**Background**

Small machine builders who make SMT placers, tray handlers and film applicators design their own XY gantry but don't want to develop the head that does the picking. They need a ready pick-and-place head module with a single vacuum nozzle. It picks a part, lifts it, turns it during travel and sets it down. We expect to supply 400 a year.

**Goals**

- Stroke of 19 mm, down and back in 0.3 s without dwell.
- Endless rotation, with half a turn in 0.15 s.
- Payload of 25 g with a 5 mm cup at 0.6 bar below ambient. A short puff of air releases the part.
- The nozzle can press with 8 N anywhere in the stroke.
- Height repeats within 0.05 mm. The tip runs true within 0.2 mm.
- Both axes can find a home position.
- If power fails with the nozzle down, it rises at least 10 mm by itself.
- Nozzles are changed by hand without tools. No automatic changer is needed.

**Constraints**

- Size with the nozzle raised: 160 mm high and 120 mm deep without free cables, and 70 mm wide with its cable loops.
- Mass: 800 g at most.
- Host face: three rows of two screws, 30 mm across and 22 mm apart, either M4 from behind or M3 from the front.
- The host face ends 5 mm above the top row and 12 mm below the bottom row. Above it, 55 mm behind the seating plane is free.
- Cables that flex with the stroke stay in front of the seating plane and clear of everything that turns.
- The host supplies 24 V DC, two stepper drivers, and vacuum and air through a 4 mm tube.
- Nozzles are the sprung 500-series type with an 8 mm shank and a ring groove.
- Use is indoors, in a dry machine.

---

### What 0.3 s and 8 N ask for

Each way takes 0.15 s. With even acceleration and braking, the peak speed is 2 × 19 / 0.15 = 253 mm/s. The lift must press with 8 N at any height and also rise without power, so something must always pull the nozzle up.

The moving mass, with its own rotation motor, is estimated at 0.21 kg, or 0.235 kg with a part.

### Choosing the lift and the layout

| Choice | Alternative | Why it loses |
|---|---|---|
| Crank on the motor shaft | Screw, 2 mm lead | 253 mm/s needs 7,600 rpm |
| | Rack and pinion | An overrun drives the carriage into its end stop; a crank just goes round |
| Carriage held up against a crank roller by a spring | Connecting rod | Play in two pivots, and it would still need a spring to rise when power fails |
| Hollow-shaft motor on the nozzle axis | Motor beside it, with a belt | Adds a spindle, bearings and pulleys for torque that isn't needed |
| Lift motor behind the plate | Lift motor above the swivel | 121 + 42 = 163 mm, over the 160 allowed |

The lift motor fills the free space above the host face. Its crank reaches through the plate and presses the carriage down. The nozzle axis is 32 mm in front of the plate.

### A crank that stops short of dead centre

A radius of 9.5 mm would just give 19 mm, but would end at dead centre, where steps hardly move the nozzle. I take 10.5 mm. The crank then runs from 4° to 144° and can still correct the height at the bottom.

- **Speed:** 2 × 140° / 0.15 s = 1,870°/s, or 312 rpm.
- **Torque:** the worst place is mid-stroke, where the spring pulls 6.2 N. (8 + 6.2) × 10.5 = 149 N mm, or 0.15 N m. A 42 mm stepper holds 0.5 N m and gives about 0.25 in use. The 28 mm size, with 0.06, fails.
- **Resolution:** a 1.8° step moves at most 10.5 × 0.0314 = 0.33 mm, so the host must microstep. A sixteenth step is 0.02 mm.

The full throw is 21 mm. Two rubber-ringed posts stand 0.5 mm beyond it. The crank never reaches them; they catch the carriage when a hand pulls it down or the roller is off.

### The spring must keep up with the crank

The roller can only push, so the spring does all the lifting. The largest upward acceleration is about 6.2 m/s², near 110° of crank angle. That needs 0.235 × (9.8 + 6.2) = 3.8 N, and the spring gives 6.9 N there. It pulls 4.2 N at the top and 7.9 N at the bottom.

The spring is 7 mm across, of 0.7 mm music wire with 51 coils. It hangs 22 mm to one side, outside the host screws, so the plate has a wing there. Its hooks carry the highest stress: 16 × 7.9 × 6.3 / (π × 0.7³) = 739 MPa before allowing for curvature.

### Guide and carriage

A size 9 rail 60 mm long takes the 28.9 mm block plus 21 mm of throw. Pressing with 8 N at 27 mm from the ball rows gives 0.22 N m. Over the block's 18.9 mm steel body that is a couple of about 12 N. At mid-stroke the roller pushes down on one side of the rail and the spring pulls up on the other, which adds 14.2 × 10.5 + 6.2 × 22 = 285 N mm sideways, a couple of about 15 N. Both are small against the rating of 1.86 kN.

Two dowels set the rail's line. The carriage is one piece from roller face to motor shelf, so there is no joint between the guide's seat and the shelf to upset the nozzle's squareness.

### Turning the nozzle and feeding it air

Half a turn in 0.15 s needs 4π / 0.15² = 558 rad/s². With an estimated 3 × 10⁻⁶ kg m², including a part, that is under 2 mN m. The motor gives 30 in use.

Air passes a rotary fitting, an adapter, the hollow shaft, the holder and the nozzle. A 5 mm cup holds 19.6 mm² × 0.06 MPa = 1.18 N. A 25 g part needs 0.025 × 16 = 0.40 N.

Three balls under a silicone band grip the nozzle's ring groove at any angle. Pulling it out takes an estimated 7 N. That also draws the carriage down to its lower buffer, so the user should hold the holder. The release puff is to be tested: 1.4 bar on the shank's 50 mm² gives the same 7 N and would blow the nozzle out, so the host must stay well below that.

### Home sensors and moving cables

One slot sensor under the plate sees a flag in the last 1.1 mm of the stroke. The other rides on the carriage and sees a finger on the spindle. Lift homing therefore happens at the bottom, and the host must home away from the board.

The rotation cable rises close to that finger, which sweeps a radius of 10.7 mm. A horn on the motor's cable cover holds the cable by a tie, with about 3.8 mm between cable and sweep. Both ride on the carriage, so the gap is the same at every height. The cable then rolls in a loop to a clip on the wing. The lift sensor's lead doesn't flex and may pass under the host's edge, if the buyer confirms room behind it.

### Pieces for 400 a year

At this volume I avoid moulds and dies.

| Piece | Material | Process and what it asks |
|---|---|---|
| Base plate | Aluminium 6061-T6 | Milled; front features in one set-up |
| Carriage | Aluminium 6061-T6 | Sawn from angle, milled |
| Crank | Aluminium 6061-T6 | Milled; both bores in one set-up |
| Roller spacer | Stainless 303 | Turned, ground flat |
| Spring and stop posts | Stainless 303 | Turned from hexagon; one shape for four places |
| Return spring | Spring steel | Coiled |
| Lift flag, turn flag | Stainless 304 | Laser-cut; one bend in the lift flag |
| Shaft adapter | Brass C360 | Turned, milled, broached, nickel plated |
| Nozzle holder | Steel 11SMnPb30 | Turned; both bores in one chucking |
| Cable covers | PA12 | Printed from powder; the horn needs no tool |

Motors, guide, roller, its O-ring tyre, sensors, rotary fitting, nozzle and fasteners are bought.

### Order of assembly and service

1. Bolt the lift motor to the plate, push the crank onto the front bearing's inner ring and fix it.
2. Fit the rail, stops and fixed spring post, then the carriage, roller and spring.
3. Add the rotation motor and its sensor, then the adapter, flag and rotary fitting.
4. Fit the nozzle holder and lift sensor. Close the covers, tie and clip the cables, and push in the nozzle.

The adapter's air passage is a hexagon. A key can hold it from below, up the hollow shaft, while the rotary fitting is changed.

### Check against the brief

| Target | Verdict |
|---|---|
| 19 mm stroke | Met |
| Down and back in 0.3 s | To be tested: needs 1,870°/s, close to the planned peak of 1,900 |
| Half a turn in 0.15 s, endless | Endless: met. The motor has enough torque, but only friction turns the nozzle in its holder, so the half turn is to be tested |
| 25 g payload | Met for the lift with a 5 mm cup, at 2.9 times the force needed. The fine 0.5 mm tip fitted as standard carries only about 0.25 g with that margin |
| 8 N press | Lift motor has enough torque. To be tested at the rotation motor, whose shaft is expected to allow just 8 N; its maker has to confirm a margin, or the motor must change |
| 0.05 mm height repeat | To be tested; the rubber tyre yields under load, and a harder one must replace it if that is too much |
| 0.2 mm runout | To be tested |
| Home on both axes | Met |
| 10 mm rise without power | To be tested; the crank may swing past the top. At the bottom, spring less weight gives (7.9 − 2.3) × 6.1 = 34 N mm; the motor's detent torque, still to be asked for, must be less |
| Nozzle change by hand | Met; pull to be tested |
| 160 × 120 × 70 mm | Met: 144 high over the lift motor's cable fitting, 109 deep, about 60 wide over the cable loop |
| 800 g | Met, about 700 g |
| Host screws and free space | Met. The lift motor's cable cover reaches 48.5 mm behind the seat, of 55 free, and the motor clears the host's edge by 0.85 mm. From the front, the middle pair needs the carriage lowered and the lowest pair a ball-end key |
| Flexing cables | Met as laid, but only 0.4 mm in front of the seating plane; the running loop is to be tested, and the clip moved forward if it crosses |
| 24 V, 4 mm tube, 500-series nozzle | Met: 1.5 A and 1 A motors for chopper drivers, a 4 mm push-in fitting, an 8 mm socket |
| Dry indoor use | Met: the bare steel needs only a film of oil |

design.py (build123d, millimetres) builds the pieces and their assembly, and ends with product, the parts list, where each made piece names the folder of its shop programs. Its other words: bodies: what moves as one, the first standing still; joins: how the copies of a body hold; joints: a tree, each at 0 in the pose drawn; flexible: thin and springy; stops: copies that meet at the end of a range; followers: pushed along until they touch; springs: their two ends; cables: drawn only; order: each copy with the way it comes from, and how far; show: about six seconds of the product at work; stands: false if it is held, hung or bolted down; mounted: what a wall, door or bench holds; part_of: the larger machine; in_place: wound, tied or threaded where it sits; yearly: how many are made in a year; spec: the ratings, loads, sizes and flows of such a product; turn: leaves its place by turning; drives: what moves each axis; tools: tool points with their payload. Part 1 of 2:

FILE: design.py
"""Single-nozzle pick-and-place head: a crank lift of 19 mm and an endless rotation."""
from math import acos, cos, degrees, pi, radians, sin, sqrt, tan
from types import SimpleNamespace

from build123d import *


UP = (Align.CENTER, Align.CENTER, Align.MIN)
DOWN = (Align.CENTER, Align.CENTER, Align.MAX)
FLIP = Rot(180, 0, 0)
POINT = tan(radians(31))  # height of a 118 degree drill point over its radius

# ---- Metric screws: pitch, tap drill, clearance hole, cap head and key
PITCH = {2: 0.4, 2.5: 0.45, 3: 0.5, 4: 0.7, 5: 0.8}
CORE = {2: 1.6, 2.5: 2.05, 3: 2.5, 4: 3.3, 5: 4.2}
CLEAR = {2: 2.4, 2.5: 2.9, 3: 3.4}
HEAD = {2: 3.8, 2.5: 4.5, 3: 5.5}
KEY = {2: 1.5, 2.5: 2, 3: 2.5}
SET_KEY = {3: 1.5, 4: 2}
WASHER_T = 0.6  # spring washer M2.5
EDGE = 0.3  # chamfer of milled edges and bore mouths

# ---- Lift: the roller of a crank presses the carriage down against a spring
STROKE = 19
CRANK_R = 10.5
CRANK_ANGLE = 4  # past top dead centre, with the carriage raised
CRANK_SWING = degrees(acos(cos(radians(CRANK_ANGLE)) - STROKE / CRANK_R)) - CRANK_ANGLE
THROW = CRANK_R * (1 + cos(radians(CRANK_ANGLE)))  # to bottom dead centre; an overrun turns the crank all round, and it meets nothing
CRANK_W, CRANK_HUB, CRANK_NOSE = 8, 5.3, 4  # width; shaft to the hub's ends; roller to the arm's end
CRANK_FACE, CRANK_ARM_T, CRANK_HUB_T = 8, 5.7, 11.5  # front face above the plate; thickness of arm and hub
CRANK_SET, CRANK_SET_L, CRANK_SET_AT = 4, 4, 3.2  # M4 set screw behind the front face, where a straight driver passes over the plate
CRANK_SLEEVE_D = 7.5  # stops the hub on the inner ring of the motor's front bearing
SPACER_D, SPACER_BORE, SPACER_T = 6.5, 4.3, 1  # bears on the roller's inner ring only
ROLLER_D, ROLLER_BORE, ROLLER_W, ROLLER_ROOT = 13, 4, 4, 10.5
ROLLER = (ROLLER_BORE, 11, ROLLER_W)  # its ball track lies inside the groove
TYRE_CORD = 2
TYRE_R = ROLLER_ROOT / 2 + TYRE_CORD

# ---- Motors. Stacks, poles, rotors and bearings lie inside the cases
LIFT = SimpleNamespace(  # NEMA 17
    side=42.3, front=8.5, stack=30, rear=8.5, corner=4.1, stack_d=50, square=31, screw=3, tapped=4.5,
    pilot=22, pilot_h=2, rotor=26, rotor_stacks=2, shoe=1.4, pole=4.5, yoke=17.8, coil=2, pocket=4,
    bearing=(5, 16, 5), bearing_z=(-5.5, -45), tie_head=5.6, tie_sink=2.6, cover_z=-40.5, cover_way=1)
TURN = SimpleNamespace(  # NEMA 11
    side=28, front=7, stack=17.5, rear=8, corner=2.8, stack_d=None, square=23, screw=2.5, tapped=4,
    pilot=22, pilot_h=1.5, rotor=15.8, rotor_stacks=1, shoe=0.9, pole=2.6, yoke=12.2, coil=1.3, pocket=3,
    bearing=(8, 14, 4), bearing_z=(-4, -30.5), tie_head=4.4, tie_sink=2.2, cover_z=-26.2, cover_way=-1)
for _m in (LIFT, TURN):
    _m.length = _m.front + _m.stack + _m.rear
    _m.bore = _m.rotor / 2 + 0.1
    _m.middle = -_m.front - _m.stack / 2
LAMINATION, LAMINATION_SEAM, FORMER_T, ROTOR_TEETH, POLES, POLE_TEETH, MAGNET_T = 0.5, 0.04, 0.4, 50, 8, 5, 2
LIFT_SHAFT_D, LIFT_SHAFT_L, LIFT_FLAT = 5, 14, 2  # the last is the flat's distance from the axis
TURN_SHAFT_D, TURN_SHAFT_BORE, TURN_SHAFT_L, TURN_SHOULDER, TURN_SHAFT_REAR = 7, CORE[5], 11.5, 2.5, 32
TURN_SHAFT_TAPPED, TURN_SHAFT_AF, TURN_FLATS = 9, 6, (4, 9)  # M5 at the rear; two flats in front, for a spanner and the holder's set screw
NOTCH_AT, NOTCH_W, NOTCH_DEPTH = -2.7, 1.2, 0.4  # index notch in the end laminations of the lift motor
LABEL_L, LABEL_W, LABEL_T = 25.5, 15.5, 0.1

# ---- Guide: MGN9 rail with an MGN9C block
RAIL_L, RAIL_W, RAIL_H, RAIL_PITCH, RAIL_SINK = 60, 9, 6.5, 20, 3.5
RAIL_AT = -48  # its middle, from the lift shaft
RAIL_END = 5  # from its lower end to the first screw
RAIL_HOLES = [RAIL_AT - RAIL_L / 2 + RAIL_END + k * RAIL_PITCH for k in range(3)]
BLOCK_W, BLOCK_H, BLOCK_GAP, BLOCK_STEEL, BLOCK_CAP, BLOCK_SEAL, BLOCK_TAPPED = 20, 10, 2, 18.9, 4, 1, 3
BLOCK_HOLES = [(x, y) for x in (-7.5, 7.5) for y in (-5, 5)]
CAP_INSERT_L, CAP_INSERT_Z, CAP_SEAM = 1.3, 5.4, 0.15  # seam of the ball-return insert in each cap
RACE_R, RACE_Z, RACE_IN, RACE_OUT, GUIDE_BALL, GUIDE_BALLS = 0.85, 4.6, 4.6, 7.6, 1.6, 28  # ball circuits

# ---- Carriage. X across, Y up the rail, Z forward; the origin is the middle of the block's top
CARRIAGE_T, LIP = 4.3, 1.5  # web over the block; lips beside it
CARRIAGE_TOP, HEAD_H, WIDE, STEM, NECK_R = 38, 5, 28, 22, 3
SHOULDER, LIP_END, POCKET_TOP, POCKET_W, POCKET_R = -21, -15, 18, 20.1, 3
SHELF_TOP, SHELF_T, SHELF_OUT = -33, 4, 36
SHELF_BOTTOM = SHELF_TOP - SHELF_T
NOZZLE_OUT = SHELF_OUT - TURN.side / 2
EAR_X, EAR_Y, EAR_TOP = 25.5, -26, -11  # ear for the spring post, as thick as web and lip; raised, it lies over the middle host screw
LUG_X, LUG_L, LUG_H = 17, 7, 6.8  # lug behind the ear's root, which runs between the two buffers
BLOCK_BORE, BLOCK_SINK = 5.8, 3.1  # the heads lie under the face, and the tips short of the end of the block's threads
TURN_SENSOR_AT = (-1.9, 8)
FLAG_HOLES = [(-9, -21.8), (-9, -17.4)]
SPARE_HOLES = [(6.2, 28.7), (6.2, 20.7), (-2.7, 19.5)]  # spare M2.5
RAIL_ACCESS, RAIL_ACCESS_D = (0, -18), 4.5
SPRING_X, SPRING_LOW = 22, -29.5  # return spring on the far side, outside the row of host screws

BLOCK_AT = CRANK_R * cos(radians(CRANK_ANGLE)) - TYRE_R - CARRIAGE_TOP  # the raised block's middle, from the lift shaft

# ---- Sensors: L-shaped slot sensors, PM-L25 pattern
SENSOR_W, SENSOR_H, SENSOR_FORK, SENSOR_SLOT, SENSOR_FLOOR, SENSOR_BEAM = 13, 12, 5.5, 6.6, 6.2, 10.8
SENSOR_FOOT_T, SENSOR_PITCH, SENSOR_HOLE = 4, 8, 3.2
SENSOR_FOOT, SENSOR_STEP = 2.8, 3.1  # from its screws to the foot's end and to the fork
SENSOR_BAY_W, SENSOR_BAY = 3.6, 0.7  # bay round the lead, between the foot's two ears
LIFT_SENSOR_X, LIFT_SENSOR_Y, STAND_T = -2.3, -13, 2
LIFT_FLAG_T, LIFT_FLAG_W, LIFT_FLAG_L, LIFT_FLAG_FOOT, LIFT_FLAG_R, LIFT_FLAG_HOLE = 0.6, 6.5, 8.4, 3, 0.6, 2.7
LIFT_FLAG_OUT, LIFT_FLAG_CORNER = 4.2, 1  # from its screw to the blade's outer face; corner radius
TURN_FLAG_T, TURN_FLAG_W, TURN_FLAG_L, TURN_FLAG_ANGLE = 0.3, 2.5, 10.6, 155
TURN_FLAG_PLAY, TURN_FLAG_RIM = 0.05, 0.8  # glue gap round the adapter, and the ring outside it
TURN_SENSOR_HOLES = [(TURN_SENSOR_AT[0], TURN_SENSOR_AT[1] + s * SENSOR_PITCH / 2) for s in (-1, 1)]

# ---- Return spring, 4.2 N raised and 7.9 N lowered, and the posts of spring and stops
# Music wire, wound without initial tension and stress relieved; its hooks work from 440 to 820 MPa, 35% of the wire's strength.
POST_AF, POST_HEX, POST_NECK_D, POST_NECK, POST_CAP_D, POST_CAP = 5, 3, 3, 2.5, 4.5, 1
POST_THREAD, POST_RELIEF, POST_RELIEF_D = 5.5, 1.3, 2.3
POST_MIDDLE = POST_HEX + POST_NECK / 2
SPRING_D, SPRING_WIRE, SPRING_COILS, SPRING_FREE = 7, 0.7, 51, 48
SPRING_HIGH = 2  # the plate's post, from the lift shaft
SPRING_HOOK = (POST_NECK_D + SPRING_WIRE) / 2  # from a post's axis to the crown of its hook
SPRING_L = SPRING_HIGH - BLOCK_AT - SPRING_LOW + 2 * SPRING_HOOK  # with the carriage raised

# ---- Base plate. X across, Y up the rail, Z forward; the origin is on the lift shaft, in the front face
PLATE_L, PLATE_W, PLATE_T, PLATE_TOP = 104, 42.5, 6.5, 21.5
PLATE_BOTTOM = PLATE_TOP - PLATE_L
WING_X, WING_TOP, WING_R = 26, 6, 6  # wing along the far edge, for the spring post and the clip
CRANK_SLEEVE_END = CRANK_FACE + PLATE_T - LIFT.bearing_z[0] - LIFT.bearing[2]  # behind the crank's face
SINK_D, MOTOR_SINK, HOST_SINK = 6, 3.8, 3.2
HOST_TAP = 4  # under each counterbore: its core passes an M3 from the front, its thread takes an M4 from behind
MOTOR_HOLES = [(x * LIFT.square / 2, y * LIFT.square / 2) for x in (-1, 1) for y in (-1, 1)]
HOST_HOLES = [(x, -27 - 22 * k) for x in (-15, 15) for k in range(3)]  # the far row mirrors the near one
PLATE_SPARES = [(-16.7, -36.3), (-16.7, -43.3)]
DOWEL_D, DOWEL_HOLE, DOWEL_L, DOWEL_PROUD = 2.5, 2.48, 6, 1.5  # the rail's datum
DOWELS = [(RAIL_W / 2 + DOWEL_D / 2, RAIL_AT + y) for y in (-13, 24)]
BUFFER_CORD, OVERRUN, STOP_X = 2, 0.5, 14  # travel stops beyond the crank's whole throw: an O-ring on the neck of a post
STOP_REACH = OVERRUN + POST_NECK_D / 2 + BUFFER_CORD
STOPS = [(STOP_X, BLOCK_AT + EAR_TOP + STOP_REACH), (STOP_X, BLOCK_AT + EAR_TOP - LUG_L - THROW - STOP_REACH)]
PLATE_M3 = [*[(0, y) for y in RAIL_HOLES], *PLATE_SPARES, *STOPS, (SPRING_X, SPRING_HIGH)]
CLIP_Y = -60  # tapped hole for the clip, in the wing's edge
EDGE_TAP, EDGE_DRILL = 5.5, 6.5

# ---- Spindle, from the swivel down to the nozzle
GASKET_T = 0.5
ADAPTER_D, ADAPTER_L = 7.2, 8.3
SPIGOT_AF, SPIGOT_H = 6.4, 0.6  # two flats key the flag; they are twice as high as it is thick, so the washer bears on the adapter alone
ADAPTER_STUD, ADAPTER_TAP, ADAPTER_DRILL, ADAPTER_RELIEF, ADAPTER_RELIEF_D = 7.5, 5.2, 6.5, 1.6, 3.9
ADAPTER_KEY = 2.5  # the air passage is a hexagon, which a key reaches from above or up the hollow shaft
SWIVEL_AF, SWIVEL_TOP = 8, 32.3
SWIVEL_STUD, SWIVEL_BEARING, SWIVEL_BEARINGS, SWIVEL_SEAL_Z = 4.5, (4, 7, 2.5), (7, 10.5), 14.5
HOLDER_D, HOLDER_NOSE_D, HOLDER_L, HOLDER_STEP, HOLDER_SET = 12, 11, 22.5, 9.2, 4.3
SHANK_D, SHANK_L, HOLDER_SOCKET = 8, 12, 13  # the nozzle's shank and its bore
SEAL_CORD, SEAL_GROOVE_W = 1, 1.3
# Bore, depth under the holder's top, and groove: the shaft's ring is squeezed 25%, the nozzle's, which is greased and slides, 12%
SEALS = [(TURN_SHAFT_D, 7.55, 0.75), (SHANK_D, 12.35, 0.87)]
BALL_D, BALL_AT, BALL_HOLE, BALL_POINT, BALL_ANGLE = 3, 16.3, 3.1, 3.1, -100
GROOVE_AT, GROOVE_R, GROOVE_RING = 5.94, 1.6, 5.08  # the shank's ring groove: height above the shoulder, its radius, and its centre's
GROOVE_EDGE = GROOVE_AT + sqrt(GROOVE_R ** 2 - (GROOVE_RING - SHANK_D / 2) ** 2)
# The ball holes lie above the groove: each ball wedges between its hole's lower wall and the groove's upper edge
BALL_SEAT = BALL_AT + (BALL_HOLE - BALL_D) / 2
BALL_R = SHANK_D / 2 + sqrt((BALL_D / 2) ** 2 - (GROOVE_EDGE - HOLDER_L + BALL_SEAT) ** 2)
HOLDER_SET_L, HOLDER_SETS = 2.5, {0: TURN_SHAFT_AF, -120: TURN_SHAFT_D}  # set screws, round from the first ball: one on a flat, one on the round
BAND_T, BAND_FROM, BAND_L = 0.4, 11.5, 10.8
NOZZLE_L, NOZZLE_HUB, NOZZLE_SEAT, NOZZLE_TUBE, NOZZLE_PIN, NOZZLE_ANGLE = 22.4, 9.3, 14.8, 2.5, 1.7, -108
FLANGE_D, FLANGE_TOP, FLANGE_BOTTOM, GATE_D, GATE_R, GATE_ANGLE = 15.4, -4.3, -5.7, 0.7, 7.1, 94  # the collar's flange, and its gate mark
CUSHION = 2.5  # the tip's sprung travel

# ---- Cable covers, clips and leads. A cover's X runs across, its Y toward the cable
COVER_W, COVER_TOP_W, COVER_FRONT, COVER_BACK, COVER_BASE, COVER_H, COVER_CORNER = 23, 12, 5.5, 8, 3.6, 7.8, 1.5
COVER_SCREW, COVER_SINK_D, COVER_FLOOR, COVER_TAPPED = 7.7, 4.6, 2.5, 3.1
ROOM_W, ROOM_L, ROOM_H = 9.2, 8, 6.8  # room for the board and the cable's end
CABLE_D, LEAD_D, CABLE_H, NECK_D, COLLAR_D, COLLAR_T = 5.2, 2.5, 3.8, 6.2, 8.6, 1.6
BOARD_T, BOARD_Y, JACKET_END = 0.8, -0.5, 3.2
WIRE_D, WIRE_COPPER, WIRE_PITCH, SOLDER_D, SOLDER_H = 1.4, 0.8, 2, 1.6, 0.8  # the cable's four 0.35 mm2 cores, soldered into the board
CLIP_T, CLIP_W, CLIP_EAR = 0.8, 6.4, 3.2
CLIP_EYES = {CABLE_D: (CLIP_EAR + CLIP_T + CABLE_D / 2, CLIP_T + CABLE_D / 2),  # cable and lead lie side by side in the clip, from its screw
             LEAD_D: (CLIP_EAR + CLIP_T + CABLE_D / 2 + sqrt(CABLE_D * LEAD_D), CLIP_T + LEAD_D / 2)}
# The turn motor's cable is tied to a horn on its cover, where it passes the turn flag. The horn stands behind the cable
TIE_BEND, TIE_LEAN, TIE_WAY = 20, 25, 30  # the cable's radius from collar to tie, its lean there, and the lean's way from the far side toward the spindle
TIE_W, TIE_T, TIE_HEAD = 2.5, 1, (3.6, 5, 4.7)  # cable tie 2.5 x 100; its head lies behind the horn
HORN_WAY, HORN_FRONT, HORN_BACK, HORN_R = 12, 1.9, 6.4, 1.5  # its way round the cable, its faces from the cable's axis, and its back corners
HORN_SADDLE, HORN_WAIST, HORN_WAIST_W = 5.5, 5.8, 3.5  # length of the cable's seat; floor and width of the tie's groove
HORN_PLAY = 0.3  # from its foot to the collar and to the motor's side

# ---- Heights in the product, from the raised nozzle's tip at z = 0
NOZZLE_X = BLOCK_H + NOZZLE_OUT
NOZZLE_Z = NOZZLE_L
HOLDER_Z = NOZZLE_Z + HOLDER_L
SHELF_Z = HOLDER_Z + TURN_SHOULDER
ADAPTER_Z = SHELF_Z + TURN_SHAFT_REAR + GASKET_T
TURN_FLAG_Z = ADAPTER_Z + ADAPTER_L - SPIGOT_H
SWIVEL_Z = ADAPTER_Z + ADAPTER_L + GASKET_T
SLIDE_Z = SHELF_Z - SHELF_TOP
LIFT_Z = SLIDE_Z - BLOCK_AT
SPRING_END = SLIDE_Z + SPRING_LOW - SPRING_HOOK
SPRING_TOP = SPRING_END + SPRING_L


# ======== Shared features

def turned(points):
    """A solid of revolution about Z through (radius, z) points."""
    with BuildPart() as part:
        with BuildSketch(Plane.XZ):
            Polygon(*points, align=None)
        revolve(axis=Axis.Z)
    return part.part


def make_ring(bore, outside, height):
    with BuildPart() as ring:
        Cylinder(outside / 2, height, align=UP)
        Hole(bore / 2)
    return ring.part


def repeated(shape, places):
    """Like parts inside a bought unit, as one piece of it."""
    with BuildPart() as group:
        with Locations(*places):
            add(shape)
    return group.part


def mouth(d, size=EDGE):
    """The chamfer of a hole's mouth, to be taken from a face at z = 0."""
    return turned([(0, 0), (d / 2 + size, 0), (d / 2, -size), (0, -size)])


def drilled(d, depth):
    """A blind hole with its drill point, down from z = 0."""
    return turned([(0, 0), (d / 2, 0), (d / 2, -depth), (0, -depth - POINT * d / 2)])


def tapped(d, thread, depth):
    """A blind tapped hole, down from z = 0."""
    r = CORE[d] / 2
    return turned([(0, 0), (d / 2, 0), (d / 2, -thread), (r, -thread), (r, -depth), (0, -depth - POINT * r)])


# ======== Made pieces

def plate_outline():
    w = PLATE_W / 2
    root = (w, WING_TOP + WING_X - w)
    with BuildSketch() as outline:
        Polygon((-w, PLATE_TOP), (-w, PLATE_BOTTOM), (WING_X, PLATE_BOTTOM), (WING_X, WING_TOP), root, (w, PLATE_TOP), align=None)
        fillet(outline.vertices().sort_by_distance((*root, 0))[0], WING_R)
    return outline.sketch


def make_base_plate():
    with BuildPart() as plate:
        extrude(plate_outline(), amount=-PLATE_T)
        chamfer(plate.edges().group_by(Axis.Z)[0] + plate.edges().group_by(Axis.Z)[-1], EDGE)
        Hole(LIFT.pilot / 2)  # NEMA 17 pilot
        add(mouth(LIFT.pilot), mode=Mode.SUBTRACT)
        with Locations(Pos(0, 0, -PLATE_T) * Rot(180, 0, 0)):
            add(mouth(LIFT.pilot), mode=Mode.SUBTRACT)
        for holes, d, sink in ((MOTOR_HOLES, CLEAR[3], MOTOR_SINK), (HOST_HOLES, HOST_TAP, HOST_SINK)):
            with Locations(*holes):
                CounterBoreHole(d / 2, SINK_D / 2, sink)
                add(mouth(SINK_D), mode=Mode.SUBTRACT)
        with Locations(*PLATE_M3):
            Hole(3 / 2)
        with Locations(*PLATE_SPARES):
            add(mouth(3), mode=Mode.SUBTRACT)
        with Locations(*DOWELS):
            Hole(DOWEL_HOLE / 2)
        with Locations(*[Pos(LIFT_SENSOR_Y + s * SENSOR_PITCH / 2, PLATE_BOTTOM, LIFT_SENSOR_X) * Rot(90, 0, 0) for s in (-1, 1)]):
            add(tapped(2.5, EDGE_TAP, EDGE_DRILL), mode=Mode.SUBTRACT)
        with Locations(Pos(WING_X, CLIP_Y, -PLATE_T / 2) * Rot(0, 90, 0)):
            add(tapped(3, EDGE_TAP, EDGE_DRILL), mode=Mode.SUBTRACT)
    return plate.part


def carriage_outline():
    """The carriage from the front: T-shaped head, stem, the near shoulder and the far ear."""
    w, s, neck = WIDE / 2, STEM / 2, CARRIAGE_TOP - HEAD_H
    with BuildSketch() as outline:
        with BuildLine():
            Polyline((-w, SHOULDER), (-w, SHELF_BOTTOM), (w, SHELF_BOTTOM), (w, SHELF_TOP), (EAR_X, SHELF_TOP), (EAR_X, EAR_Y), (LUG_X, EAR_TOP), (w, EAR_TOP))
            Polyline((w, neck), (w, CARRIAGE_TOP), (-w, CARRIAGE_TOP), (-w, neck))
            for side, foot in ((-1, SHOULDER), (1, EAR_TOP)):
                RadiusArc((side * w, foot), (side * s, foot + NECK_R), side * NECK_R)
                Line((side * s, foot + NECK_R), (side * s, neck - NECK_R))
                RadiusArc((side * s, neck - NECK_R), (side * w, neck), side * NECK_R)
        make_face()
    return outline.sketch


def make_carriage():
    with BuildPart() as carriage:
        with BuildSketch(Plane.XY.offset(-LIP)):
            add(carriage_outline())
        extrude(amount=LIP + CARRIAGE_T)
        chamfer(carriage.edges().group_by(Axis.Z)[-1].filter_by(lambda e: e.center().Y > SHOULDER + 0.1), EDGE)
        with BuildSketch():  # the back is cut down to the block's seat; two lips straddle the block, and the ear keeps its thickness
            with Locations((POCKET_W / 2, LIP_END)):
                Rectangle(WIDE, LIP_END - SHELF_BOTTOM, align=Align.MAX)
            with Locations((0, POCKET_TOP)):
                RectangleRounded(POCKET_W, POCKET_TOP - SHOULDER, POCKET_R, align=(Align.CENTER, Align.MAX))
        extrude(amount=-LIP, mode=Mode.SUBTRACT)
        with Locations((LUG_X, EAR_TOP, 0)):
            Box(LUG_X - POCKET_W / 2, LUG_L, LUG_H, align=Align.MAX)
        with Locations((0, SHELF_TOP - SHELF_T / 2, 0)):
            Box(WIDE, SHELF_T, SHELF_OUT, align=UP)
        with Locations(Pos(0, SHELF_BOTTOM, NOZZLE_OUT) * Rot(90, 0, 0)):  # NEMA 11 pilot and screw square
            Cylinder(TURN.pilot / 2, SHELF_T, align=DOWN, mode=Mode.SUBTRACT)
            with GridLocations(TURN.square, TURN.square, 2, 2):
                Cylinder(CLEAR[2.5] / 2, SHELF_T, align=DOWN, mode=Mode.SUBTRACT)
        with Locations(Pos(0, SHELF_TOP, NOZZLE_OUT) * Rot(-90, 0, 0)):
            add(mouth(TURN.pilot), mode=Mode.SUBTRACT)
        with Locations((0, 0, CARRIAGE_T)):
            with Locations(*BLOCK_HOLES):  # MGN9C pattern
                CounterBoreHole(CLEAR[3] / 2, BLOCK_BORE / 2, BLOCK_SINK, CARRIAGE_T)
            with Locations((SPRING_X, SPRING_LOW)):
                Hole(3 / 2, CARRIAGE_T + LIP)
            with Locations(*TURN_SENSOR_HOLES, *SPARE_HOLES, *FLAG_HOLES):
                Hole(2.5 / 2, CARRIAGE_T + LIP)
            with Locations(RAIL_ACCESS):
                Hole(RAIL_ACCESS_D / 2, CARRIAGE_T + LIP)
    return carriage.part


def make_crank():
    """The arm points along Y; the front face is z = 0."""
    with BuildPart() as crank:
        with Locations((0, -CRANK_HUB, 0)):
            Box(CRANK_W, CRANK_HUB + CRANK_R + CRANK_NOSE, CRANK_ARM_T, align=(Align.CENTER, Align.MIN, Align.MAX))
        Box(CRANK_W, 2 * CRANK_HUB, CRANK_HUB_T, align=DOWN)
        Cylinder(CRANK_SLEEVE_D / 2, CRANK_SLEEVE_END, align=DOWN)
        Hole(LIFT_SHAFT_D / 2)
        with Locations(Pos(0, 0, -CRANK_SLEEVE_END) * Rot(180, 0, 0)):
            add(mouth(LIFT_SHAFT_D), mode=Mode.SUBTRACT)
        with Locations((0, CRANK_R)):
            Hole(4 / 2)
        with Locations(Pos(0, 0, -CRANK_SET_AT) * Rot(90, 0, 0)):
            Cylinder(CRANK_SET / 2, CRANK_HUB, align=UP, mode=Mode.SUBTRACT)
    return crank.part


def make_roller_spacer():
    return make_ring(SPACER_BORE, SPACER_D, SPACER_T)


def make_spring_post():
    """The hexagon stands on z = 0."""
    cap = POST_HEX + POST_NECK
    with BuildPart() as post:
        with BuildSketch():
            RegularPolygon(POST_AF / 2, 6, major_radius=False)
        extrude(amount=POST_HEX)
        add(turned([(0, -POST_THREAD), (1.5 - EDGE, -POST_THREAD), (1.5, EDGE - POST_THREAD), (1.5, -POST_RELIEF),
                    (POST_RELIEF_D / 2, -POST_RELIEF), (POST_RELIEF_D / 2, 0), (POST_NECK_D / 2, POST_HEX), (POST_NECK_D / 2, cap),
                    (POST_CAP_D / 2, cap), (POST_CAP_D / 2, cap + POST_CAP - EDGE), (POST_CAP_D / 2 - EDGE, cap + POST_CAP), (0, cap + POST_CAP)]))
    return post.part


def make_return_spring():
    """An extension spring with a hook at each end."""
    mean, r = SPRING_D - SPRING_WIRE, SPRING_D / 2
    with BuildPart() as spring:
        with BuildSketch(Plane.XZ):
            with Locations((0, mean / 2), (0, SPRING_L - mean / 2)):
                Circle(r)
                Circle(r - SPRING_WIRE, mode=Mode.SUBTRACT)
            with Locations((-mean / 2, SPRING_L / 2)):
                Rectangle(SPRING_WIRE / 2, SPRING_L - mean)
        extrude(amount=SPRING_WIRE / 2, both=True)
        with Locations((0, 0, mean)):
            add(make_ring(SPRING_D - 2 * SPRING_WIRE, SPRING_D, SPRING_L - 2 * mean))
        Cylinder(SPRING_D, SPRING_L, align=UP, mode=Mode.INTERSECT)
    return spring.part


def make_lift_flag():
    """The foot lies on z = 0 with its hole at the origin; the blade rises at -X."""
    t, r = LIFT_FLAG_T, LIFT_FLAG_R
    with BuildPart() as flag:
        with BuildSketch(Plane.XZ) as section:
            Polygon((LIFT_FLAG_FOOT, 0), (LIFT_FLAG_FOOT, t), (t - LIFT_FLAG_OUT, t), (t - LIFT_FLAG_OUT, LIFT_FLAG_L),
                    (-LIFT_FLAG_OUT, LIFT_FLAG_L), (-LIFT_FLAG_OUT, 0), align=None)
            fillet(section.vertices().sort_by_distance((t - LIFT_FLAG_OUT, t, 0))[0], r)
            fillet(section.vertices().sort_by_distance((-LIFT_FLAG_OUT, 0, 0))[0], r + t)
        extrude(amount=LIFT_FLAG_W / 2, both=True)
        fillet(flag.edges().filter_by(Axis.X).group_by(Axis.Z)[-1] + flag.edges().filter_by(Axis.Z).group_by(Axis.X)[-1], LIFT_FLAG_CORNER)
        Hole(LIFT_FLAG_HOLE / 2)
    return flag.part


def spigot_section(grow=0):
    """The adapter's top between its two flats, which face along X."""
    with BuildSketch() as section:
        Circle(ADAPTER_D / 2 + grow)
        Rectangle(SPIGOT_AF + 2 * grow, 2 * ADAPTER_D, mode=Mode.INTERSECT)
    return section.sketch


def turn_flag_outline():
    with BuildSketch() as outline:
        add(spigot_section(TURN_FLAG_PLAY + TURN_FLAG_RIM))
        Rectangle(TURN_FLAG_L, TURN_FLAG_W, align=(Align.MIN, Align.CENTER))
        fillet(outline.vertices().filter_by(lambda v: v.X > 0 and abs(v.Y) < TURN_FLAG_W / 2 + 0.1), 0.4)
    return outline.sketch


def make_turn_flag():
    with BuildPart() as flag:
        extrude(turn_flag_outline(), amount=TURN_FLAG_T)
        extrude(spigot_section(TURN_FLAG_PLAY), amount=TURN_FLAG_T, mode=Mode.SUBTRACT)
    return flag.part


def make_shaft_adapter():
    """An M5 extension; its shoulder is z = 0."""
    r, seat = ADAPTER_D / 2, ADAPTER_L - SPIGOT_H
    with BuildPart() as adapter:
        add(turned([(0, -ADAPTER_STUD), (2, -ADAPTER_STUD), (2.5, 0.5 - ADAPTER_STUD), (2.5, -ADAPTER_RELIEF), (ADAPTER_RELIEF_D / 2, -ADAPTER_RELIEF),
                    (ADAPTER_RELIEF_D / 2, 0), (r, 0), (r, seat), (0, seat)]))
        extrude(Pos(0, 0, seat) * spigot_section(), amount=SPIGOT_H)
        with Locations((0, 0, ADAPTER_L)):
            add(tapped(5, ADAPTER_TAP, ADAPTER_DRILL), mode=Mode.SUBTRACT)
        add(key_socket(ADAPTER_KEY, ADAPTER_L, ADAPTER_L + ADAPTER_STUD), mode=Mode.SUBTRACT)
    return adapter.part


def make_nozzle_holder():
    """The top face is z = 0; the first ball lies on +X."""
    r, nose, step = HOLDER_D / 2, HOLDER_NOSE_D / 2, HOLDER_SOCKET - HOLDER_L
    shaft, shank = TURN_SHAFT_D / 2, SHANK_D / 2
    with BuildPart() as holder:
        add(turned([(shaft + EDGE, 0), (r - EDGE, 0), (r, -EDGE), (r, 0.5 - HOLDER_STEP), (nose, -HOLDER_STEP), (nose, EDGE - HOLDER_L),
                    (nose - EDGE, -HOLDER_L), (shank + EDGE, -HOLDER_L), (shank, EDGE - HOLDER_L), (shank, step - 0.5), (shaft, step), (shaft, -EDGE)]))
        for bore, depth, groove in SEALS:
            with Locations((0, 0, -depth)):
                Cylinder(bore / 2 + groove, SEAL_GROOVE_W, mode=Mode.SUBTRACT)
        with Locations(*[Rot(0, 0, 120 * k) * Pos(r, 0, -BALL_AT) * Rot(0, 90, 0) for k in range(3)]):  # the drill's point leaves a lip that keeps the ball
            add(drilled(BALL_HOLE, r - BALL_POINT - POINT * BALL_HOLE / 2), mode=Mode.SUBTRACT)
        with Locations(*[Rot(0, 0, a) * Pos(0, 0, -HOLDER_SET) * Rot(0, 90, 0) for a in HOLDER_SETS]):
            Cylinder(3 / 2, r, align=UP, mode=Mode.SUBTRACT)
    return holder.part


def cable_slot():
    """The U-shaped mouth of a cover, seen along the cable."""
    with BuildSketch() as slot:
        with Locations((0, CABLE_H)):
            Circle(NECK_D / 2)
        Rectangle(NECK_D, CABLE_H, align=(Align.CENTER, Align.MIN))
    return slot.sketch


def make_cable_cover():
    length = COVER_FRONT + COVER_BACK
    with BuildPart() as cover:
        with BuildSketch() as foot:
            with Locations((0, COVER_FRONT - length / 2)):
                Rectangle(COVER_W, length)
            chamfer(foot.vertices(), COVER_CORNER)
        extrude(amount=COVER_BASE)
        chamfer(cover.edges().group_by(Axis.Z)[-1].filter_by(Axis.Y), EDGE)
        with BuildSketch(Plane.XY.offset(COVER_BASE)):  # the hood, sloping on three sides
            with Locations((0, COVER_FRONT)):
                Rectangle(COVER_W - 2 * COVER_CORNER, length - 0.5, align=(Align.CENTER, Align.MAX))
        with BuildSketch(Plane.XY.offset(COVER_H)):
            with Locations((0, COVER_FRONT)):
                Rectangle(COVER_TOP_W, length - 2, align=(Align.CENTER, Align.MAX))
        loft()
        Box(ROOM_W, ROOM_L, ROOM_H, align=UP, mode=Mode.SUBTRACT)
        extrude(Plane.XZ * cable_slot(), amount=-COVER_FRONT, mode=Mode.SUBTRACT)
        with Locations((-COVER_SCREW, 0, COVER_H), (COVER_SCREW, 0, COVER_H)):
            CounterBoreHole(CLEAR[2] / 2, COVER_SINK_D / 2, COVER_H - COVER_FLOOR)
    return cover.part


def tie_seat():
    """In a cover's frame: the tie's middle on the cable's axis, with Z along the cable and X toward the horn."""
    collar = Pos(0, COVER_FRONT + COLLAR_T, CABLE_H) * Rot(-90, 0, 0)
    return collar * Rot(0, 0, TIE_WAY) * Pos(TIE_BEND, 0, 0) * Rot(0, TIE_LEAN, 0) * Pos(-TIE_BEND, 0, 0) * Rot(0, 0, HORN_WAY - TIE_WAY)


def horn_section(back, front=HORN_FRONT, grow=0):
    with BuildSketch() as section:
        with Locations((front, 0)):
            Rectangle(back + grow - front, CABLE_D + 2 * grow, align=(Align.MIN, Align.CENTER))
        fillet(section.vertices().group_by(Axis.X)[-1], HORN_R + grow)
    return section.sketch


def make_turn_cable_cover():
    """The cable cover with a horn: the cable lies in its saddle, and the tie in its groove."""
    r, end, rise = CABLE_D / 2, HORN_SADDLE / 2, COLLAR_T + HORN_PLAY
    seat, section = tie_seat(), horn_section(HORN_BACK)
    foot = Pos(COLLAR_D / 2 + HORN_PLAY - HORN_FRONT, COVER_FRONT, r + HORN_PLAY) * Rot(-90, 0, 0)
    groove = section - horn_section(HORN_WAIST)
    with BuildPart() as cover:
        add(make_cable_cover())
        extrude(foot * section, amount=rise)
        loft([foot * Pos(0, 0, rise) * section, seat * Pos(0, 0, -end) * section], ruled=True)
        extrude(seat * section, amount=end, both=True)
        extrude(seat * groove, amount=HORN_WAIST_W / 2, both=True, mode=Mode.SUBTRACT)
        with Locations(seat):  # the saddle is flared at both ends
            add(turned([(0, -2 * end), (r + 3 * EDGE, -2 * end), (r, -TIE_W / 2), (r, TIE_W / 2), (r + EDGE, end), (0, end)]), mode=Mode.SUBTRACT)
    return cover.part


# ======== Bought: the two stepper motors. The flange is z = 0, the shaft points to +Z, the cable leaves at +X

def motor_section(m, stack=False, less=0):
    """Outline of a cap or of the lamination stack."""
    with BuildSketch() as section:
        Rectangle(m.side - 2 * less, m.side - 2 * less)
        if not m.stack_d:
            fillet(section.vertices(), m.corner - less)
        elif stack:
            Circle(m.stack_d / 2 - less, mode=Mode.INTERSECT)
            fillet(section.vertices(), 5 - less)
        else:
            chamfer(section.vertices(), m.corner)
            fillet(section.vertices(), 1)
    return section.sketch


def octagon(apothem):
    with BuildSketch() as shape:
        RegularPolygon(apothem, POLES, major_radius=False, rotation=180 / POLES)
    return shape.sketch


def make_front_cap(m):
    shaft, outside, width = m.bearing
    with BuildPart() as cap:
        extrude(motor_section(m), amount=-m.front)
        Cylinder(m.pilot / 2 - 0.02, m.pilot_h, align=UP)
        chamfer(cap.edges().group_by(Axis.Z)[-1], EDGE)
        extrude(Pos(0, 0, -m.front) * octagon(m.yoke + 0.1), amount=m.pocket, mode=Mode.SUBTRACT)
        with Locations((0, 0, m.bearing_z[0])):
            Cylinder(outside / 2 + 1, width, align=UP)
            Cylinder(outside / 2, width, align=UP, mode=Mode.SUBTRACT)
        Hole(shaft / 2 + 2)
        with GridLocations(m.square, m.square, 2, 2):
            Hole(m.screw / 2)
    return cap.part


def board_span(m):
    """The terminal board's two faces along the motor."""
    return sorted(m.cover_z + m.cover_way * y for y in (BOARD_Y, BOARD_Y - BOARD_T))


def make_rear_cap(m):
    shaft, outside, width = m.bearing
    top, seat = m.rear - m.length, m.bearing_z[1]
    with BuildPart() as cap:
        extrude(Pos(0, 0, top) * motor_section(m), amount=-m.rear)
        chamfer(cap.edges().group_by(Axis.Z)[0], EDGE)
        extrude(Pos(0, 0, top) * octagon(m.yoke + 0.1), amount=-m.pocket, mode=Mode.SUBTRACT)
        with Locations((0, 0, seat - 0.6)):
            Cylinder(outside / 2 + 1, width + 0.6, align=UP)
            Cylinder(outside / 2, width + 0.6, align=UP, mode=Mode.SUBTRACT)
        Hole(shaft / 2 + 1)
        with Locations((m.side / 2, 0, top)):  # notch for the terminal board
            Box(2 * (m.side / 2 - m.yoke + 1), ROOM_W - 0.6, top - board_span(m)[0], align=DOWN, mode=Mode.SUBTRACT)
        with GridLocations(m.square, m.square, 2, 2):
            Hole(m.screw / 2 + 0.1)
        with BuildSketch(Plane.XY.offset(-m.length)):  # seats of the tie screws; the small motor's are open at the corners
            if m.stack_d:
                with GridLocations(m.square, m.square, 2, 2):
                    Circle(m.tie_head / 2 + 0.3)
            else:
                with GridLocations(m.side, m.side, 2, 2):
                    RectangleRounded(m.side - m.square + m.tie_head + 1.6, m.side - m.square + m.tie_head + 1.6, m.tie_head / 2)
        extrude(amount=m.tie_sink, mode=Mode.SUBTRACT)
        with Locations(*[Pos(m.side / 2, s * COVER_SCREW, m.cover_z) * Rot(0, 90, 0) for s in (-1, 1)]):
            Cylinder(2 / 2, COVER_TAPPED, align=DOWN, mode=Mode.SUBTRACT)
    return cap.part


def make_stator(m):
    tooth = 360 / ROTOR_TEETH
    with BuildSketch() as iron:  # shoes and poles
        Circle(m.bore + m.shoe)
        Circle(m.bore, mode=Mode.SUBTRACT)
        with PolarLocations(m.bore, POLES, 180 / POLES):
            Rectangle(3 * m.shoe, 0.14 * m.bore, mode=Mode.SUBTRACT)
        with PolarLocations(m.bore + m.shoe / 2, POLES):
            Rectangle(m.yoke - m.bore, m.pole, align=(Align.MIN, Align.CENTER))
        for k in range(POLE_TEETH - 1):
            with PolarLocations(m.bore, POLES, (k + 1 - POLE_TEETH / 2) * tooth):
                Rectangle(0.8 * m.shoe, 0.065 * m.bore, mode=Mode.SUBTRACT)
    window = octagon(m.yoke) - iron.sketch
    crest, seam = (motor_section(m, True, less).wire() for less in (0, LAMINATION_SEAM))
    edges = [Pos(0, 0, -m.front - k * LAMINATION / 2) * (crest if k % 2 else seam) for k in range(round(2 * m.stack / LAMINATION) + 1)]
    with BuildPart() as stator:
        add(Solid.make_loft(edges, ruled=True))
        extrude(Pos(0, 0, -m.front) * window, amount=-m.stack, mode=Mode.SUBTRACT)
        with GridLocations(m.square, m.square, 2, 2):
            Hole(m.screw / 2 + 0.1)
        if m is LIFT:
            with Locations(*[(NOTCH_AT, m.side / 2, m.middle + s * m.stack / 2) for s in (-1, 1)]):
                Box(NOTCH_W, 2 * NOTCH_DEPTH, 2.4 * LAMINATION, mode=Mode.SUBTRACT)
    return stator.part


def pole_planes(m, radius):
    return [Rot(0, 0, k * 360 / POLES) * Pos(radius, 0, m.middle) * Rot(0, 90, 0) for k in range(POLES)]


def make_former(m):
    """A bobbin round each pole, joined by a rim at each end of the stack."""
    inner, t = m.bore + m.shoe, FORMER_T
    with BuildPart() as bobbin:
        Box(m.stack + 2 * t, m.pole + 2 * t, m.yoke - inner, align=UP)
        Box(m.stack + 2 * (t + m.coil), m.pole + 2 * (t + m.coil), t, align=UP)
        Box(m.stack, m.pole, m.yoke - inner, align=UP, mode=Mode.SUBTRACT)
    rim = octagon(m.yoke) - octagon(m.yoke - t)
    with BuildPart() as former:
        with Locations(*pole_planes(m, inner)):
            add(bobbin.part)
        extrude(Pos(0, 0, -m.front) * rim, amount=t + m.coil, dir=(0, 0, 1))
        extrude(Pos(0, 0, m.rear - m.length) * rim, amount=m.rear - m.length - board_span(m)[1], dir=(0, 0, -1))
    return former.part


def make_winding(m):
    inner, t = m.bore + m.shoe + FORMER_T, FORMER_T
    with BuildPart() as coil:
        with BuildSketch():
            RectangleRounded(m.stack + 2 * (t + m.coil), m.pole + 2 * (t + m.coil), m.coil)
            Rectangle(m.stack + 2 * t, m.pole + 2 * t, mode=Mode.SUBTRACT)
        extrude(amount=m.yoke - t - inner)
    with BuildPart() as winding:
        with Locations(*pole_planes(m, inner)):
            add(coil.part)
    return winding.part


def rotor_layers(m):
    """(z, length) of each stack of two toothed caps round a magnet."""
    length = (m.stack - 1) / m.rotor_stacks
    return [(m.rear - m.length + 0.5 + k * length, length) for k in range(m.rotor_stacks)]


def make_rotor(m):
    r, tooth = m.rotor / 2, 2 * pi / ROTOR_TEETH
    with BuildSketch() as star:
        Polygon(*[(q * cos((k + f) * tooth), q * sin((k + f) * tooth)) for k in range(ROTOR_TEETH)
                  for q, f in ((0.94 * r, -0.27), (r, -0.2), (r, 0.2), (0.94 * r, 0.27))], align=None)
        Circle(m.bearing[0] / 2, mode=Mode.SUBTRACT)
    with BuildPart() as rotor:
        for z, length in rotor_layers(m):  # the two caps stand half a tooth apart
            extrude(Pos(0, 0, z + 0.1) * star.sketch, amount=length / 2 - 0.3)
            extrude(Pos(0, 0, z + length / 2 + 0.2) * Rot(0, 0, 180 / ROTOR_TEETH) * star.sketch, amount=length / 2 - 0.3)
            with Locations((0, 0, z + length / 2)):
                Cylinder(0.85 * r, MAGNET_T, mode=Mode.SUBTRACT)
    return rotor.part


def make_magnets(m):
    with BuildPart() as magnets:
        with Locations(*[(0, 0, z + length / 2 - MAGNET_T / 2) for z, length in rotor_layers(m)]):
            add(make_ring(m.bearing[0], 0.85 * m.rotor, MAGNET_T))
    return magnets.part


def make_rotor_spacers(m):
    shaft, _, width = m.bearing
    front, rear = -m.front - 0.6, m.rear - m.length + 0.6
    with BuildPart() as spacers:
        for low, high in ((front, m.bearing_z[0]), (m.bearing_z[1] + width, rear)):
            with Locations((0, 0, low)):
                add(make_ring(shaft, shaft + 2, high - low))
    return spacers.part


def race(size):
    """Radius of a ball bearing's ball track, and of its balls."""
    bore, outside, _ = size
    return (bore + outside) / 4, (outside - bore) * 0.13


def make_inner_ring(size):
    track, ball = race(size)
    with BuildPart() as ring:
        add(make_ring(size[0], 2 * track - 1.3 * ball, size[2]))
        with Locations((0, 0, size[2] / 2)):
            Torus(track, ball + 0.03, mode=Mode.SUBTRACT)
    return ring.part


def make_outer_ring(size):
    # One piece with its two shields and its balls
    (track, ball), width = race(size), size[2]
    with BuildPart() as ring:
        add(make_ring(2 * track + 1.3 * ball, size[1], width))
        with Locations((0, 0, 0.2), (0, 0, width - 0.4)):
            add(make_ring(2 * track - 1.3 * ball + 0.1, size[1] - 0.4, 0.2))
        with Locations((0, 0, width / 2)):
            Torus(track, ball - 0.05, mode=Mode.SUBTRACT)
            with PolarLocations(track, 8):
                Sphere(ball)
    return ring.part


def make_inner_rings(size, heights):
    return repeated(make_inner_ring(size), [(0, 0, z) for z in heights])


def make_outer_rings(size, heights):
    return repeated(make_outer_ring(size), [(0, 0, z) for z in heights])


def make_wave_washer(m):
    return make_ring(m.bearing[1] - 2.4, m.bearing[1] - 0.2, 0.6)


def corners(m, z):
    return [Pos(x * m.square / 2, y * m.square / 2, z) for x in (-1, 1) for y in (-1, 1)]


def make_ties(m):
    """Four cross-recessed pan heads; they end in the front cap, short of the mounting screws."""
    r, height = m.tie_head / 2, m.tie_sink - 0.3
    with BuildPart() as screw:
        Cylinder(r, height, align=UP)
        fillet(screw.edges().group_by(Axis.Z)[-1], 0.6 * height)
        Cylinder(m.screw / 2, m.length - m.tie_sink - m.tapped, align=DOWN)
        with Locations(Pos(0, 0, height), Pos(0, 0, height) * Rot(0, 0, 90)):
            Box(r, 0.6, 0.6 * height, align=DOWN, mode=Mode.SUBTRACT)
    return repeated(screw.part, [p * FLIP for p in corners(m, m.tie_sink - m.length)])


def cover_seat(m):
    """A cover's frame, on the side of its motor."""
    return Plane((m.side / 2, 0, m.cover_z), x_dir=(0, m.cover_way, 0), z_dir=(1, 0, 0)).location


def make_cores():
    """In a cover's frame: they leave the jacket as they lie in it, two by two, and run straight through the board."""
    wire, copper, free = WIRE_D / 2, WIRE_COPPER / 2, JACKET_END - BOARD_Y
    with BuildPart() as cores:
        with Locations(Pos(0, BOARD_Y, CABLE_H) * Rot(-90, 0, 0)):
            with GridLocations(WIRE_PITCH, WIRE_PITCH, 2, 2):
                add(turned([(0, free), (wire, free), (wire, 0), (copper, 0), (copper, -BOARD_T), (SOLDER_D / 2, -BOARD_T),
                            (copper, -BOARD_T - SOLDER_H), (0, -BOARD_T - SOLDER_H)]))
    return cores.part


def make_terminal_board(m):
    low, inner = board_span(m)[0], m.yoke - FORMER_T
    with BuildPart() as board:
        with Locations((inner, 0, low)):
            Box(m.side / 2 + ROOM_H - 0.8 - inner, ROOM_W - 0.8, BOARD_T, align=(Align.MIN, Align.CENTER, Align.MIN))
        with Locations((m.side / 2 + CABLE_H, 0, low)):
            with GridLocations(WIRE_PITCH, WIRE_PITCH, 2, 2):
                Hole(WIRE_COPPER / 2)
    return board.part


def make_lift_shaft():
    with BuildPart() as shaft:
        with Locations((0, 0, LIFT_SHAFT_L)):
            Cylinder(LIFT_SHAFT_D / 2 - 0.005, LIFT_SHAFT_L - LIFT.bearing_z[1], align=DOWN)
        chamfer(shaft.edges().filter_by(GeomType.CIRCLE), EDGE)
        with Locations((0, -LIFT_FLAT, LIFT.pilot_h + 1)):
            Box(LIFT_SHAFT_D, 1, LIFT_SHAFT_L, align=(Align.CENTER, Align.MAX, Align.MIN), mode=Mode.SUBTRACT)
    return shaft.part

def make_turn_shaft():
    r, end, bore = TURN.bearing[0] / 2, TURN_SHAFT_D / 2 - 0.005, TURN_SHAFT_BORE / 2
    with BuildPart() as shaft:
        add(turned([(bore, -TURN_SHAFT_REAR), (r, -TURN_SHAFT_REAR), (r, TURN_SHOULDER), (end, TURN_SHOULDER),
                    (end, TURN_SHAFT_L - 0.5), (end - EDGE, TURN_SHAFT_L), (bore, TURN_SHAFT_L)]))
        with Locations((0, 0, -TURN_SHAFT_REAR)):
            Cylinder(5 / 2, TURN_SHAFT_TAPPED, align=UP, mode=Mode.SUBTRACT)
        with Locations((0, 0, TURN_FLATS[0])):
            with PolarLocations(TURN_SHAFT_AF / 2, 2):
                Box(1, TURN_SHAFT_D, TURN_FLATS[1] - TURN_FLATS[0], align=(Align.MIN, Align.CENTER, Align.MIN), mode=Mode.SUBTRACT)
    return shaft.part


# ======== Bought: guide. X across, Y along the rail, Z up from the rail's seat

def make_rail():
    with BuildPart() as rail:
        with BuildSketch(Plane.XZ) as section:
            Rectangle(RAIL_W, RAIL_H, align=(Align.CENTER, Align.MIN))
            chamfer(section.vertices(), EDGE)
            with Locations((-RACE_IN, RACE_Z), (RACE_IN, RACE_Z)):
                Circle(RACE_R, mode=Mode.SUBTRACT)
        extrude(amount=RAIL_L / 2, both=True)
        with Locations(*[(0, y - RAIL_AT, RAIL_H) for y in RAIL_HOLES]):
            CounterBoreHole(3.5 / 2, SINK_D / 2, RAIL_SINK)
    return rail.part


def block_section(width, top):
    with BuildSketch(Plane.XZ) as section:
        with Locations((0, BLOCK_GAP)):
            Rectangle(width, top - BLOCK_GAP, align=(Align.CENTER, Align.MIN))
        chamfer(section.vertices(), EDGE)
        Rectangle(RAIL_W + 0.3, 2 * RAIL_H + 0.3, mode=Mode.SUBTRACT)
    return section.sketch


def make_block():
    with BuildPart() as block:
        extrude(block_section(BLOCK_W, BLOCK_H), amount=BLOCK_STEEL / 2, both=True)
        with BuildSketch(Plane.XZ):
            with Locations(*[(s * x, RACE_Z) for s in (-1, 1) for x in (RACE_IN, RACE_OUT)]):
                Circle(RACE_R)
            with Locations((0, BLOCK_H)):
                Rectangle(RAIL_W, 1.2)
        extrude(amount=BLOCK_STEEL / 2, both=True, mode=Mode.SUBTRACT)
        with Locations(*[(x, y, BLOCK_H) for x, y in BLOCK_HOLES]):
            add(tapped(3, BLOCK_TAPPED, BLOCK_TAPPED + 0.5), mode=Mode.SUBTRACT)
    return block.part


def block_ends(beyond):
    return [Rot(0, 0, a) * Pos(0, BLOCK_STEEL / 2 + beyond, 0) for a in (0, 180)]


def make_wiper_screws():
    """The pair that holds a wiper to its cap; the wiper's back is y = 0."""
    with BuildPart() as pair:
        with Locations(*[Pos(s * 7, BLOCK_SEAL, 7.3) * Rot(-90, 0, 0) for s in (-1, 1)]):
            add(turned([(0, -4.5), (0.7, -4.5), (0.7, -0.3), (1.25, -0.3), (1.25, 0.1), (0.8, 0.3), (0, 0.3)]))
    return pair.part


def make_block_cap():
    """Turns the balls round, from the rail into the return bores."""
    with BuildPart() as cap:
        extrude(block_section(BLOCK_W - 0.2, BLOCK_H - 0.6), amount=BLOCK_CAP, dir=(0, 1, 0))
        with Locations(*[(s * (RACE_IN + RACE_OUT) / 2, 0, RACE_Z) for s in (-1, 1)]):
            Torus((RACE_OUT - RACE_IN) / 2, RACE_R, mode=Mode.SUBTRACT)
        with Locations((0, BLOCK_CAP, 0)):
            add(make_wiper_screws(), mode=Mode.SUBTRACT)
        with Locations(*[(s * (BLOCK_W - 0.2) / 2, CAP_INSERT_L, CAP_INSERT_Z) for s in (-1, 1)]):
            Box(2 * CAP_SEAM, CAP_SEAM, BLOCK_H, align=(Align.CENTER, Align.MAX, Align.MIN), mode=Mode.SUBTRACT)
            Box(2 * CAP_SEAM, CAP_INSERT_L, CAP_SEAM, align=(Align.CENTER, Align.MAX, Align.MIN), mode=Mode.SUBTRACT)
    return cap.part


def make_block_seal():
    with BuildPart() as seal:
        extrude(block_section(BLOCK_W - 0.4, BLOCK_H - 0.8), amount=BLOCK_SEAL, dir=(0, 1, 0))
        add(make_wiper_screws(), mode=Mode.SUBTRACT)
    return seal.part


def make_block_balls():
    """Two circuits, each a loaded row and a return row."""
    bend, half = (RACE_OUT - RACE_IN) / 2, BLOCK_STEEL / 2
    with BuildSketch() as track:
        SlotCenterToCenter(2 * half, 2 * bend, rotation=90)
    with BuildPart() as balls:
        with Locations(*[(s * (RACE_IN + bend), 0, RACE_Z) for s in (-1, 1)]):
            with Locations(*[track.wire() @ (k / GUIDE_BALLS) for k in range(GUIDE_BALLS)]):
                Sphere(GUIDE_BALL / 2)
    return balls.part


# ======== Bought: roller, sensors, swivel, nozzle

def make_roller_ring():
    with BuildPart() as ring:
        add(make_outer_ring(ROLLER))
        add(make_ring(ROLLER_ROOT - 0.2, ROLLER_D, ROLLER_W))
        chamfer(ring.edges().filter_by(GeomType.CIRCLE).group_by(SortBy.RADIUS)[-1], 0.2)
        with Locations((0, 0, ROLLER_W / 2)):
            Torus(ROLLER_ROOT / 2 + TYRE_CORD / 2 + 0.3, TYRE_CORD / 2 + 0.3, mode=Mode.SUBTRACT)
    return ring.part


def make_o_ring(bore, cord):
    with BuildPart() as ring:
        Torus(bore / 2 + cord / 2, cord / 2)
    return ring.part


def make_sensor_lens():
    """The red indicator: the slot's floor, and a strip that shows on the side."""
    with BuildPart() as lens:
        with Locations((0, SENSOR_STEP, SENSOR_FLOOR)):
            Box(SENSOR_SLOT, SENSOR_FORK - 0.6, 1, align=(Align.CENTER, Align.MIN, Align.MAX))
            Box(SENSOR_W - 2.4, 1, 1, align=(Align.CENTER, Align.MIN, Align.MAX))
    return lens.part


def make_sensor():
    """The foot stands on z = 0, with its two screws on the X axis; the fork rises at +Y."""
    with BuildPart() as sensor:
        with Locations((0, -SENSOR_FOOT, 0)):
            Box(SENSOR_W, SENSOR_FOOT + SENSOR_STEP, SENSOR_FOOT_T, align=(Align.CENTER, Align.MIN, Align.MIN))
        with Locations((0, SENSOR_STEP, 0)):
            Box(SENSOR_W, SENSOR_FORK, SENSOR_H, align=(Align.CENTER, Align.MIN, Align.MIN))
        with Locations((0, SENSOR_STEP, SENSOR_FLOOR)):
            Box(SENSOR_SLOT, 2 * SENSOR_FORK, SENSOR_H, align=UP, mode=Mode.SUBTRACT)
        chamfer(sensor.edges().group_by(Axis.Z)[-1].filter_by(Axis.Y), 0.4)
        add(make_sensor_lens(), mode=Mode.SUBTRACT)
        with Locations((0, SENSOR_STEP, SENSOR_BEAM), (0, SENSOR_STEP + SENSOR_FORK, SENSOR_BEAM)):  # marks of the beam's height
            Box(SENSOR_W, 0.3, 0.2, mode=Mode.SUBTRACT)
        for x in (-SENSOR_W / 2, SENSOR_W / 2):  # moulding recess and latch windows in the flanks
            with Locations((x, SENSOR_STEP + 2, 9.4)):
                Box(0.4, 1.6, 1.8, mode=Mode.SUBTRACT)
            with Locations((x, SENSOR_STEP + 2.2, 4), (x, 0.2, 1.9)):
                Box(1, 2.2, 0.4, mode=Mode.SUBTRACT)
                with Locations((0, -0.9, -0.3)):
                    Box(1, 0.4, 0.8, mode=Mode.SUBTRACT)
        with Locations((0, -SENSOR_FOOT, SENSOR_FOOT_T)):  # ridge over the lead
            Box(LEAD_D, SENSOR_FOOT + SENSOR_STEP, 0.8, align=(Align.CENTER, Align.MIN, Align.MIN))
        with Locations((0, SENSOR_STEP - 1, SENSOR_FOOT_T + 0.8)):  # window in the ridge
            Box(1.7, 1.6, 0.5, align=DOWN, mode=Mode.SUBTRACT)
        with Locations((0, -SENSOR_FOOT, 0)):
            Box(SENSOR_BAY_W, 2 * SENSOR_BAY, SENSOR_H, align=UP, mode=Mode.SUBTRACT)
        fillet(sensor.edges().filter_by(Axis.Z).group_by(Axis.Y)[0], 0.6)
        with GridLocations(SENSOR_PITCH, 1, 2, 1):
            Hole(SENSOR_HOLE / 2)
        with Locations(Pos(0, SENSOR_BAY - SENSOR_FOOT, SENSOR_FOOT_T / 2) * Rot(90, 0, 0)):
            Cylinder(LEAD_D / 2, 1, align=DOWN, mode=Mode.SUBTRACT)
    return sensor.part


def make_swivel_stem():
    """The seat over its M5 thread is z = 0."""
    with BuildPart() as stem:
        with BuildSketch(Plane.XY.offset(1)):
            RegularPolygon(SWIVEL_AF / 2, 6, major_radius=False, rotation=30)
        extrude(amount=4.4)
        add(turned([(0, 1), (3.7, 1), (4.4, 1.4), (4.4, 5), (3.7, 5.4), (0, 5.4)]), mode=Mode.INTERSECT)
        add(turned([(0, -SWIVEL_STUD), (2, -SWIVEL_STUD), (2.5, 0.5 - SWIVEL_STUD), (2.5, 0), (3.6, 0), (3.6, 1), (3, 1), (3, 6), (2.3, 6),
                    (2.3, SWIVEL_BEARINGS[0]), (2, SWIVEL_BEARINGS[0]), (2, 16.5), (0, 16.5)]))
        Hole(2.2 / 2)
    return stem.part


def make_swivel_sleeve():
    return turned([(3.1, 6.2), (3.8, 6.2), (4.1, 6.6), (4.1, 7.5), (5, 7.5), (5.2, 7.8), (5.2, 9.3), (4.5, 9.3), (4.5, 16), (2.3, 16), (2.3, 15.3),
                   (3.35, 15.3), (3.35, 13), (3.5, 13), (3.5, SWIVEL_BEARINGS[0]), (3.1, SWIVEL_BEARINGS[0])])


def make_swivel_body():
    return turned([(4.5, 9.3), (5.85, 9.3), (5.85, 17.4), (5.55, 17.7), (3.75, 17.7), (3.75, 19.3), (4.7, 19.3), (4.9, 19.5), (4.9, 29.6), (4.6, 29.9),
                   (3, 29.9), (3, 28.2), (3.3, 28.2), (3.3, 23.5), (2.05, 23.5), (2.05, 20), (1.5, 20), (1.5, 16.9), (2.3, 16.9), (2.3, 16), (4.5, 16)])


def make_swivel_grip():
    """The toothed ring that holds a 4 mm tube."""
    return turned([(3.3, 26.1), (3.3, 26.3), (2.6, 26.3), (1.95, 25.5), (2.05, 25.35), (2.7, 26.1)])


def make_swivel_release():
    return turned([(2.1, 26.4), (2.8, 26.4), (3.3, 27.6), (3.3, 28.2), (3, 28.2), (3, 30.8), (4.2, 30.8), (4.45, 31.1), (4.45, 31.9), (4.1, SWIVEL_TOP), (2.5, SWIVEL_TOP), (2.1, 31.9)])


def make_nozzle_pin():
    """Slotted screw whose point runs in the tube's keyway; it lies along +X."""
    with BuildPart() as pin:
        with Locations(Pos(0, 0, -NOZZLE_PIN) * Rot(0, 90, 0)):
            add(turned([(0, 0.95), (0.5, 0.95), (0.5, 1.8), (1, 1.8), (1, 3.6), (1.45, 3.6), (1.45, 4.4), (0, 4.4)]))
        with Locations(Pos(4.4, 0, -NOZZLE_PIN) * Rot(70, 0, 0)):
            Box(1, 4, 0.4, mode=Mode.SUBTRACT)
    return pin.part


def make_nozzle_body():
    """Its shoulder is z = 0."""
    r = SHANK_D / 2 - 0.01
    with BuildPart() as body:
        add(turned([(NOZZLE_TUBE / 2, SHANK_L), (r - 0.6, SHANK_L), (r, SHANK_L - 0.8), (r, 0), (4.75, 0), (4.75, -3.6), (3, -3.6),
                    (3, -NOZZLE_HUB), (NOZZLE_TUBE / 2, -NOZZLE_HUB)]))
        with Locations((0, 0, GROOVE_AT)):  # ring groove: at any angle the balls bear on its upper edge and draw the shoulder home
            Torus(GROOVE_RING, GROOVE_R, mode=Mode.SUBTRACT)
        with Locations(Pos(0, 0, -NOZZLE_PIN) * Rot(0, 90, 0)):
            add(turned([(0, 0), (0.5, 0), (0.5, 1.8), (1, 1.8), (1, 3.6), (1.6, 3.6), (1.6, 5), (0, 5)]), mode=Mode.SUBTRACT)
    return body.part


def make_nozzle_collar():
    r = FLANGE_D / 2
    with BuildPart() as collar:
        add(turned([(3, -3.6), (4.8, -3.6), (4.8, FLANGE_TOP), (r - 0.2, FLANGE_TOP), (r, FLANGE_TOP - 0.2), (r, FLANGE_BOTTOM), (5.5, FLANGE_BOTTOM),
                    (5.5, 0.4 - NOZZLE_HUB), (5.1, -NOZZLE_HUB), (3, -NOZZLE_HUB)]))
        with Locations((-6, 0, FLANGE_BOTTOM), (6, 0, FLANGE_BOTTOM)):  # flats for the fingers
            Box(2.4, 11, 4, align=DOWN, mode=Mode.SUBTRACT)
        with Locations(Rot(0, 0, GATE_ANGLE) * Pos(GATE_R, 0, FLANGE_TOP)):
            Cylinder(GATE_D / 2, 0.3, align=DOWN, mode=Mode.SUBTRACT)
    return collar.part
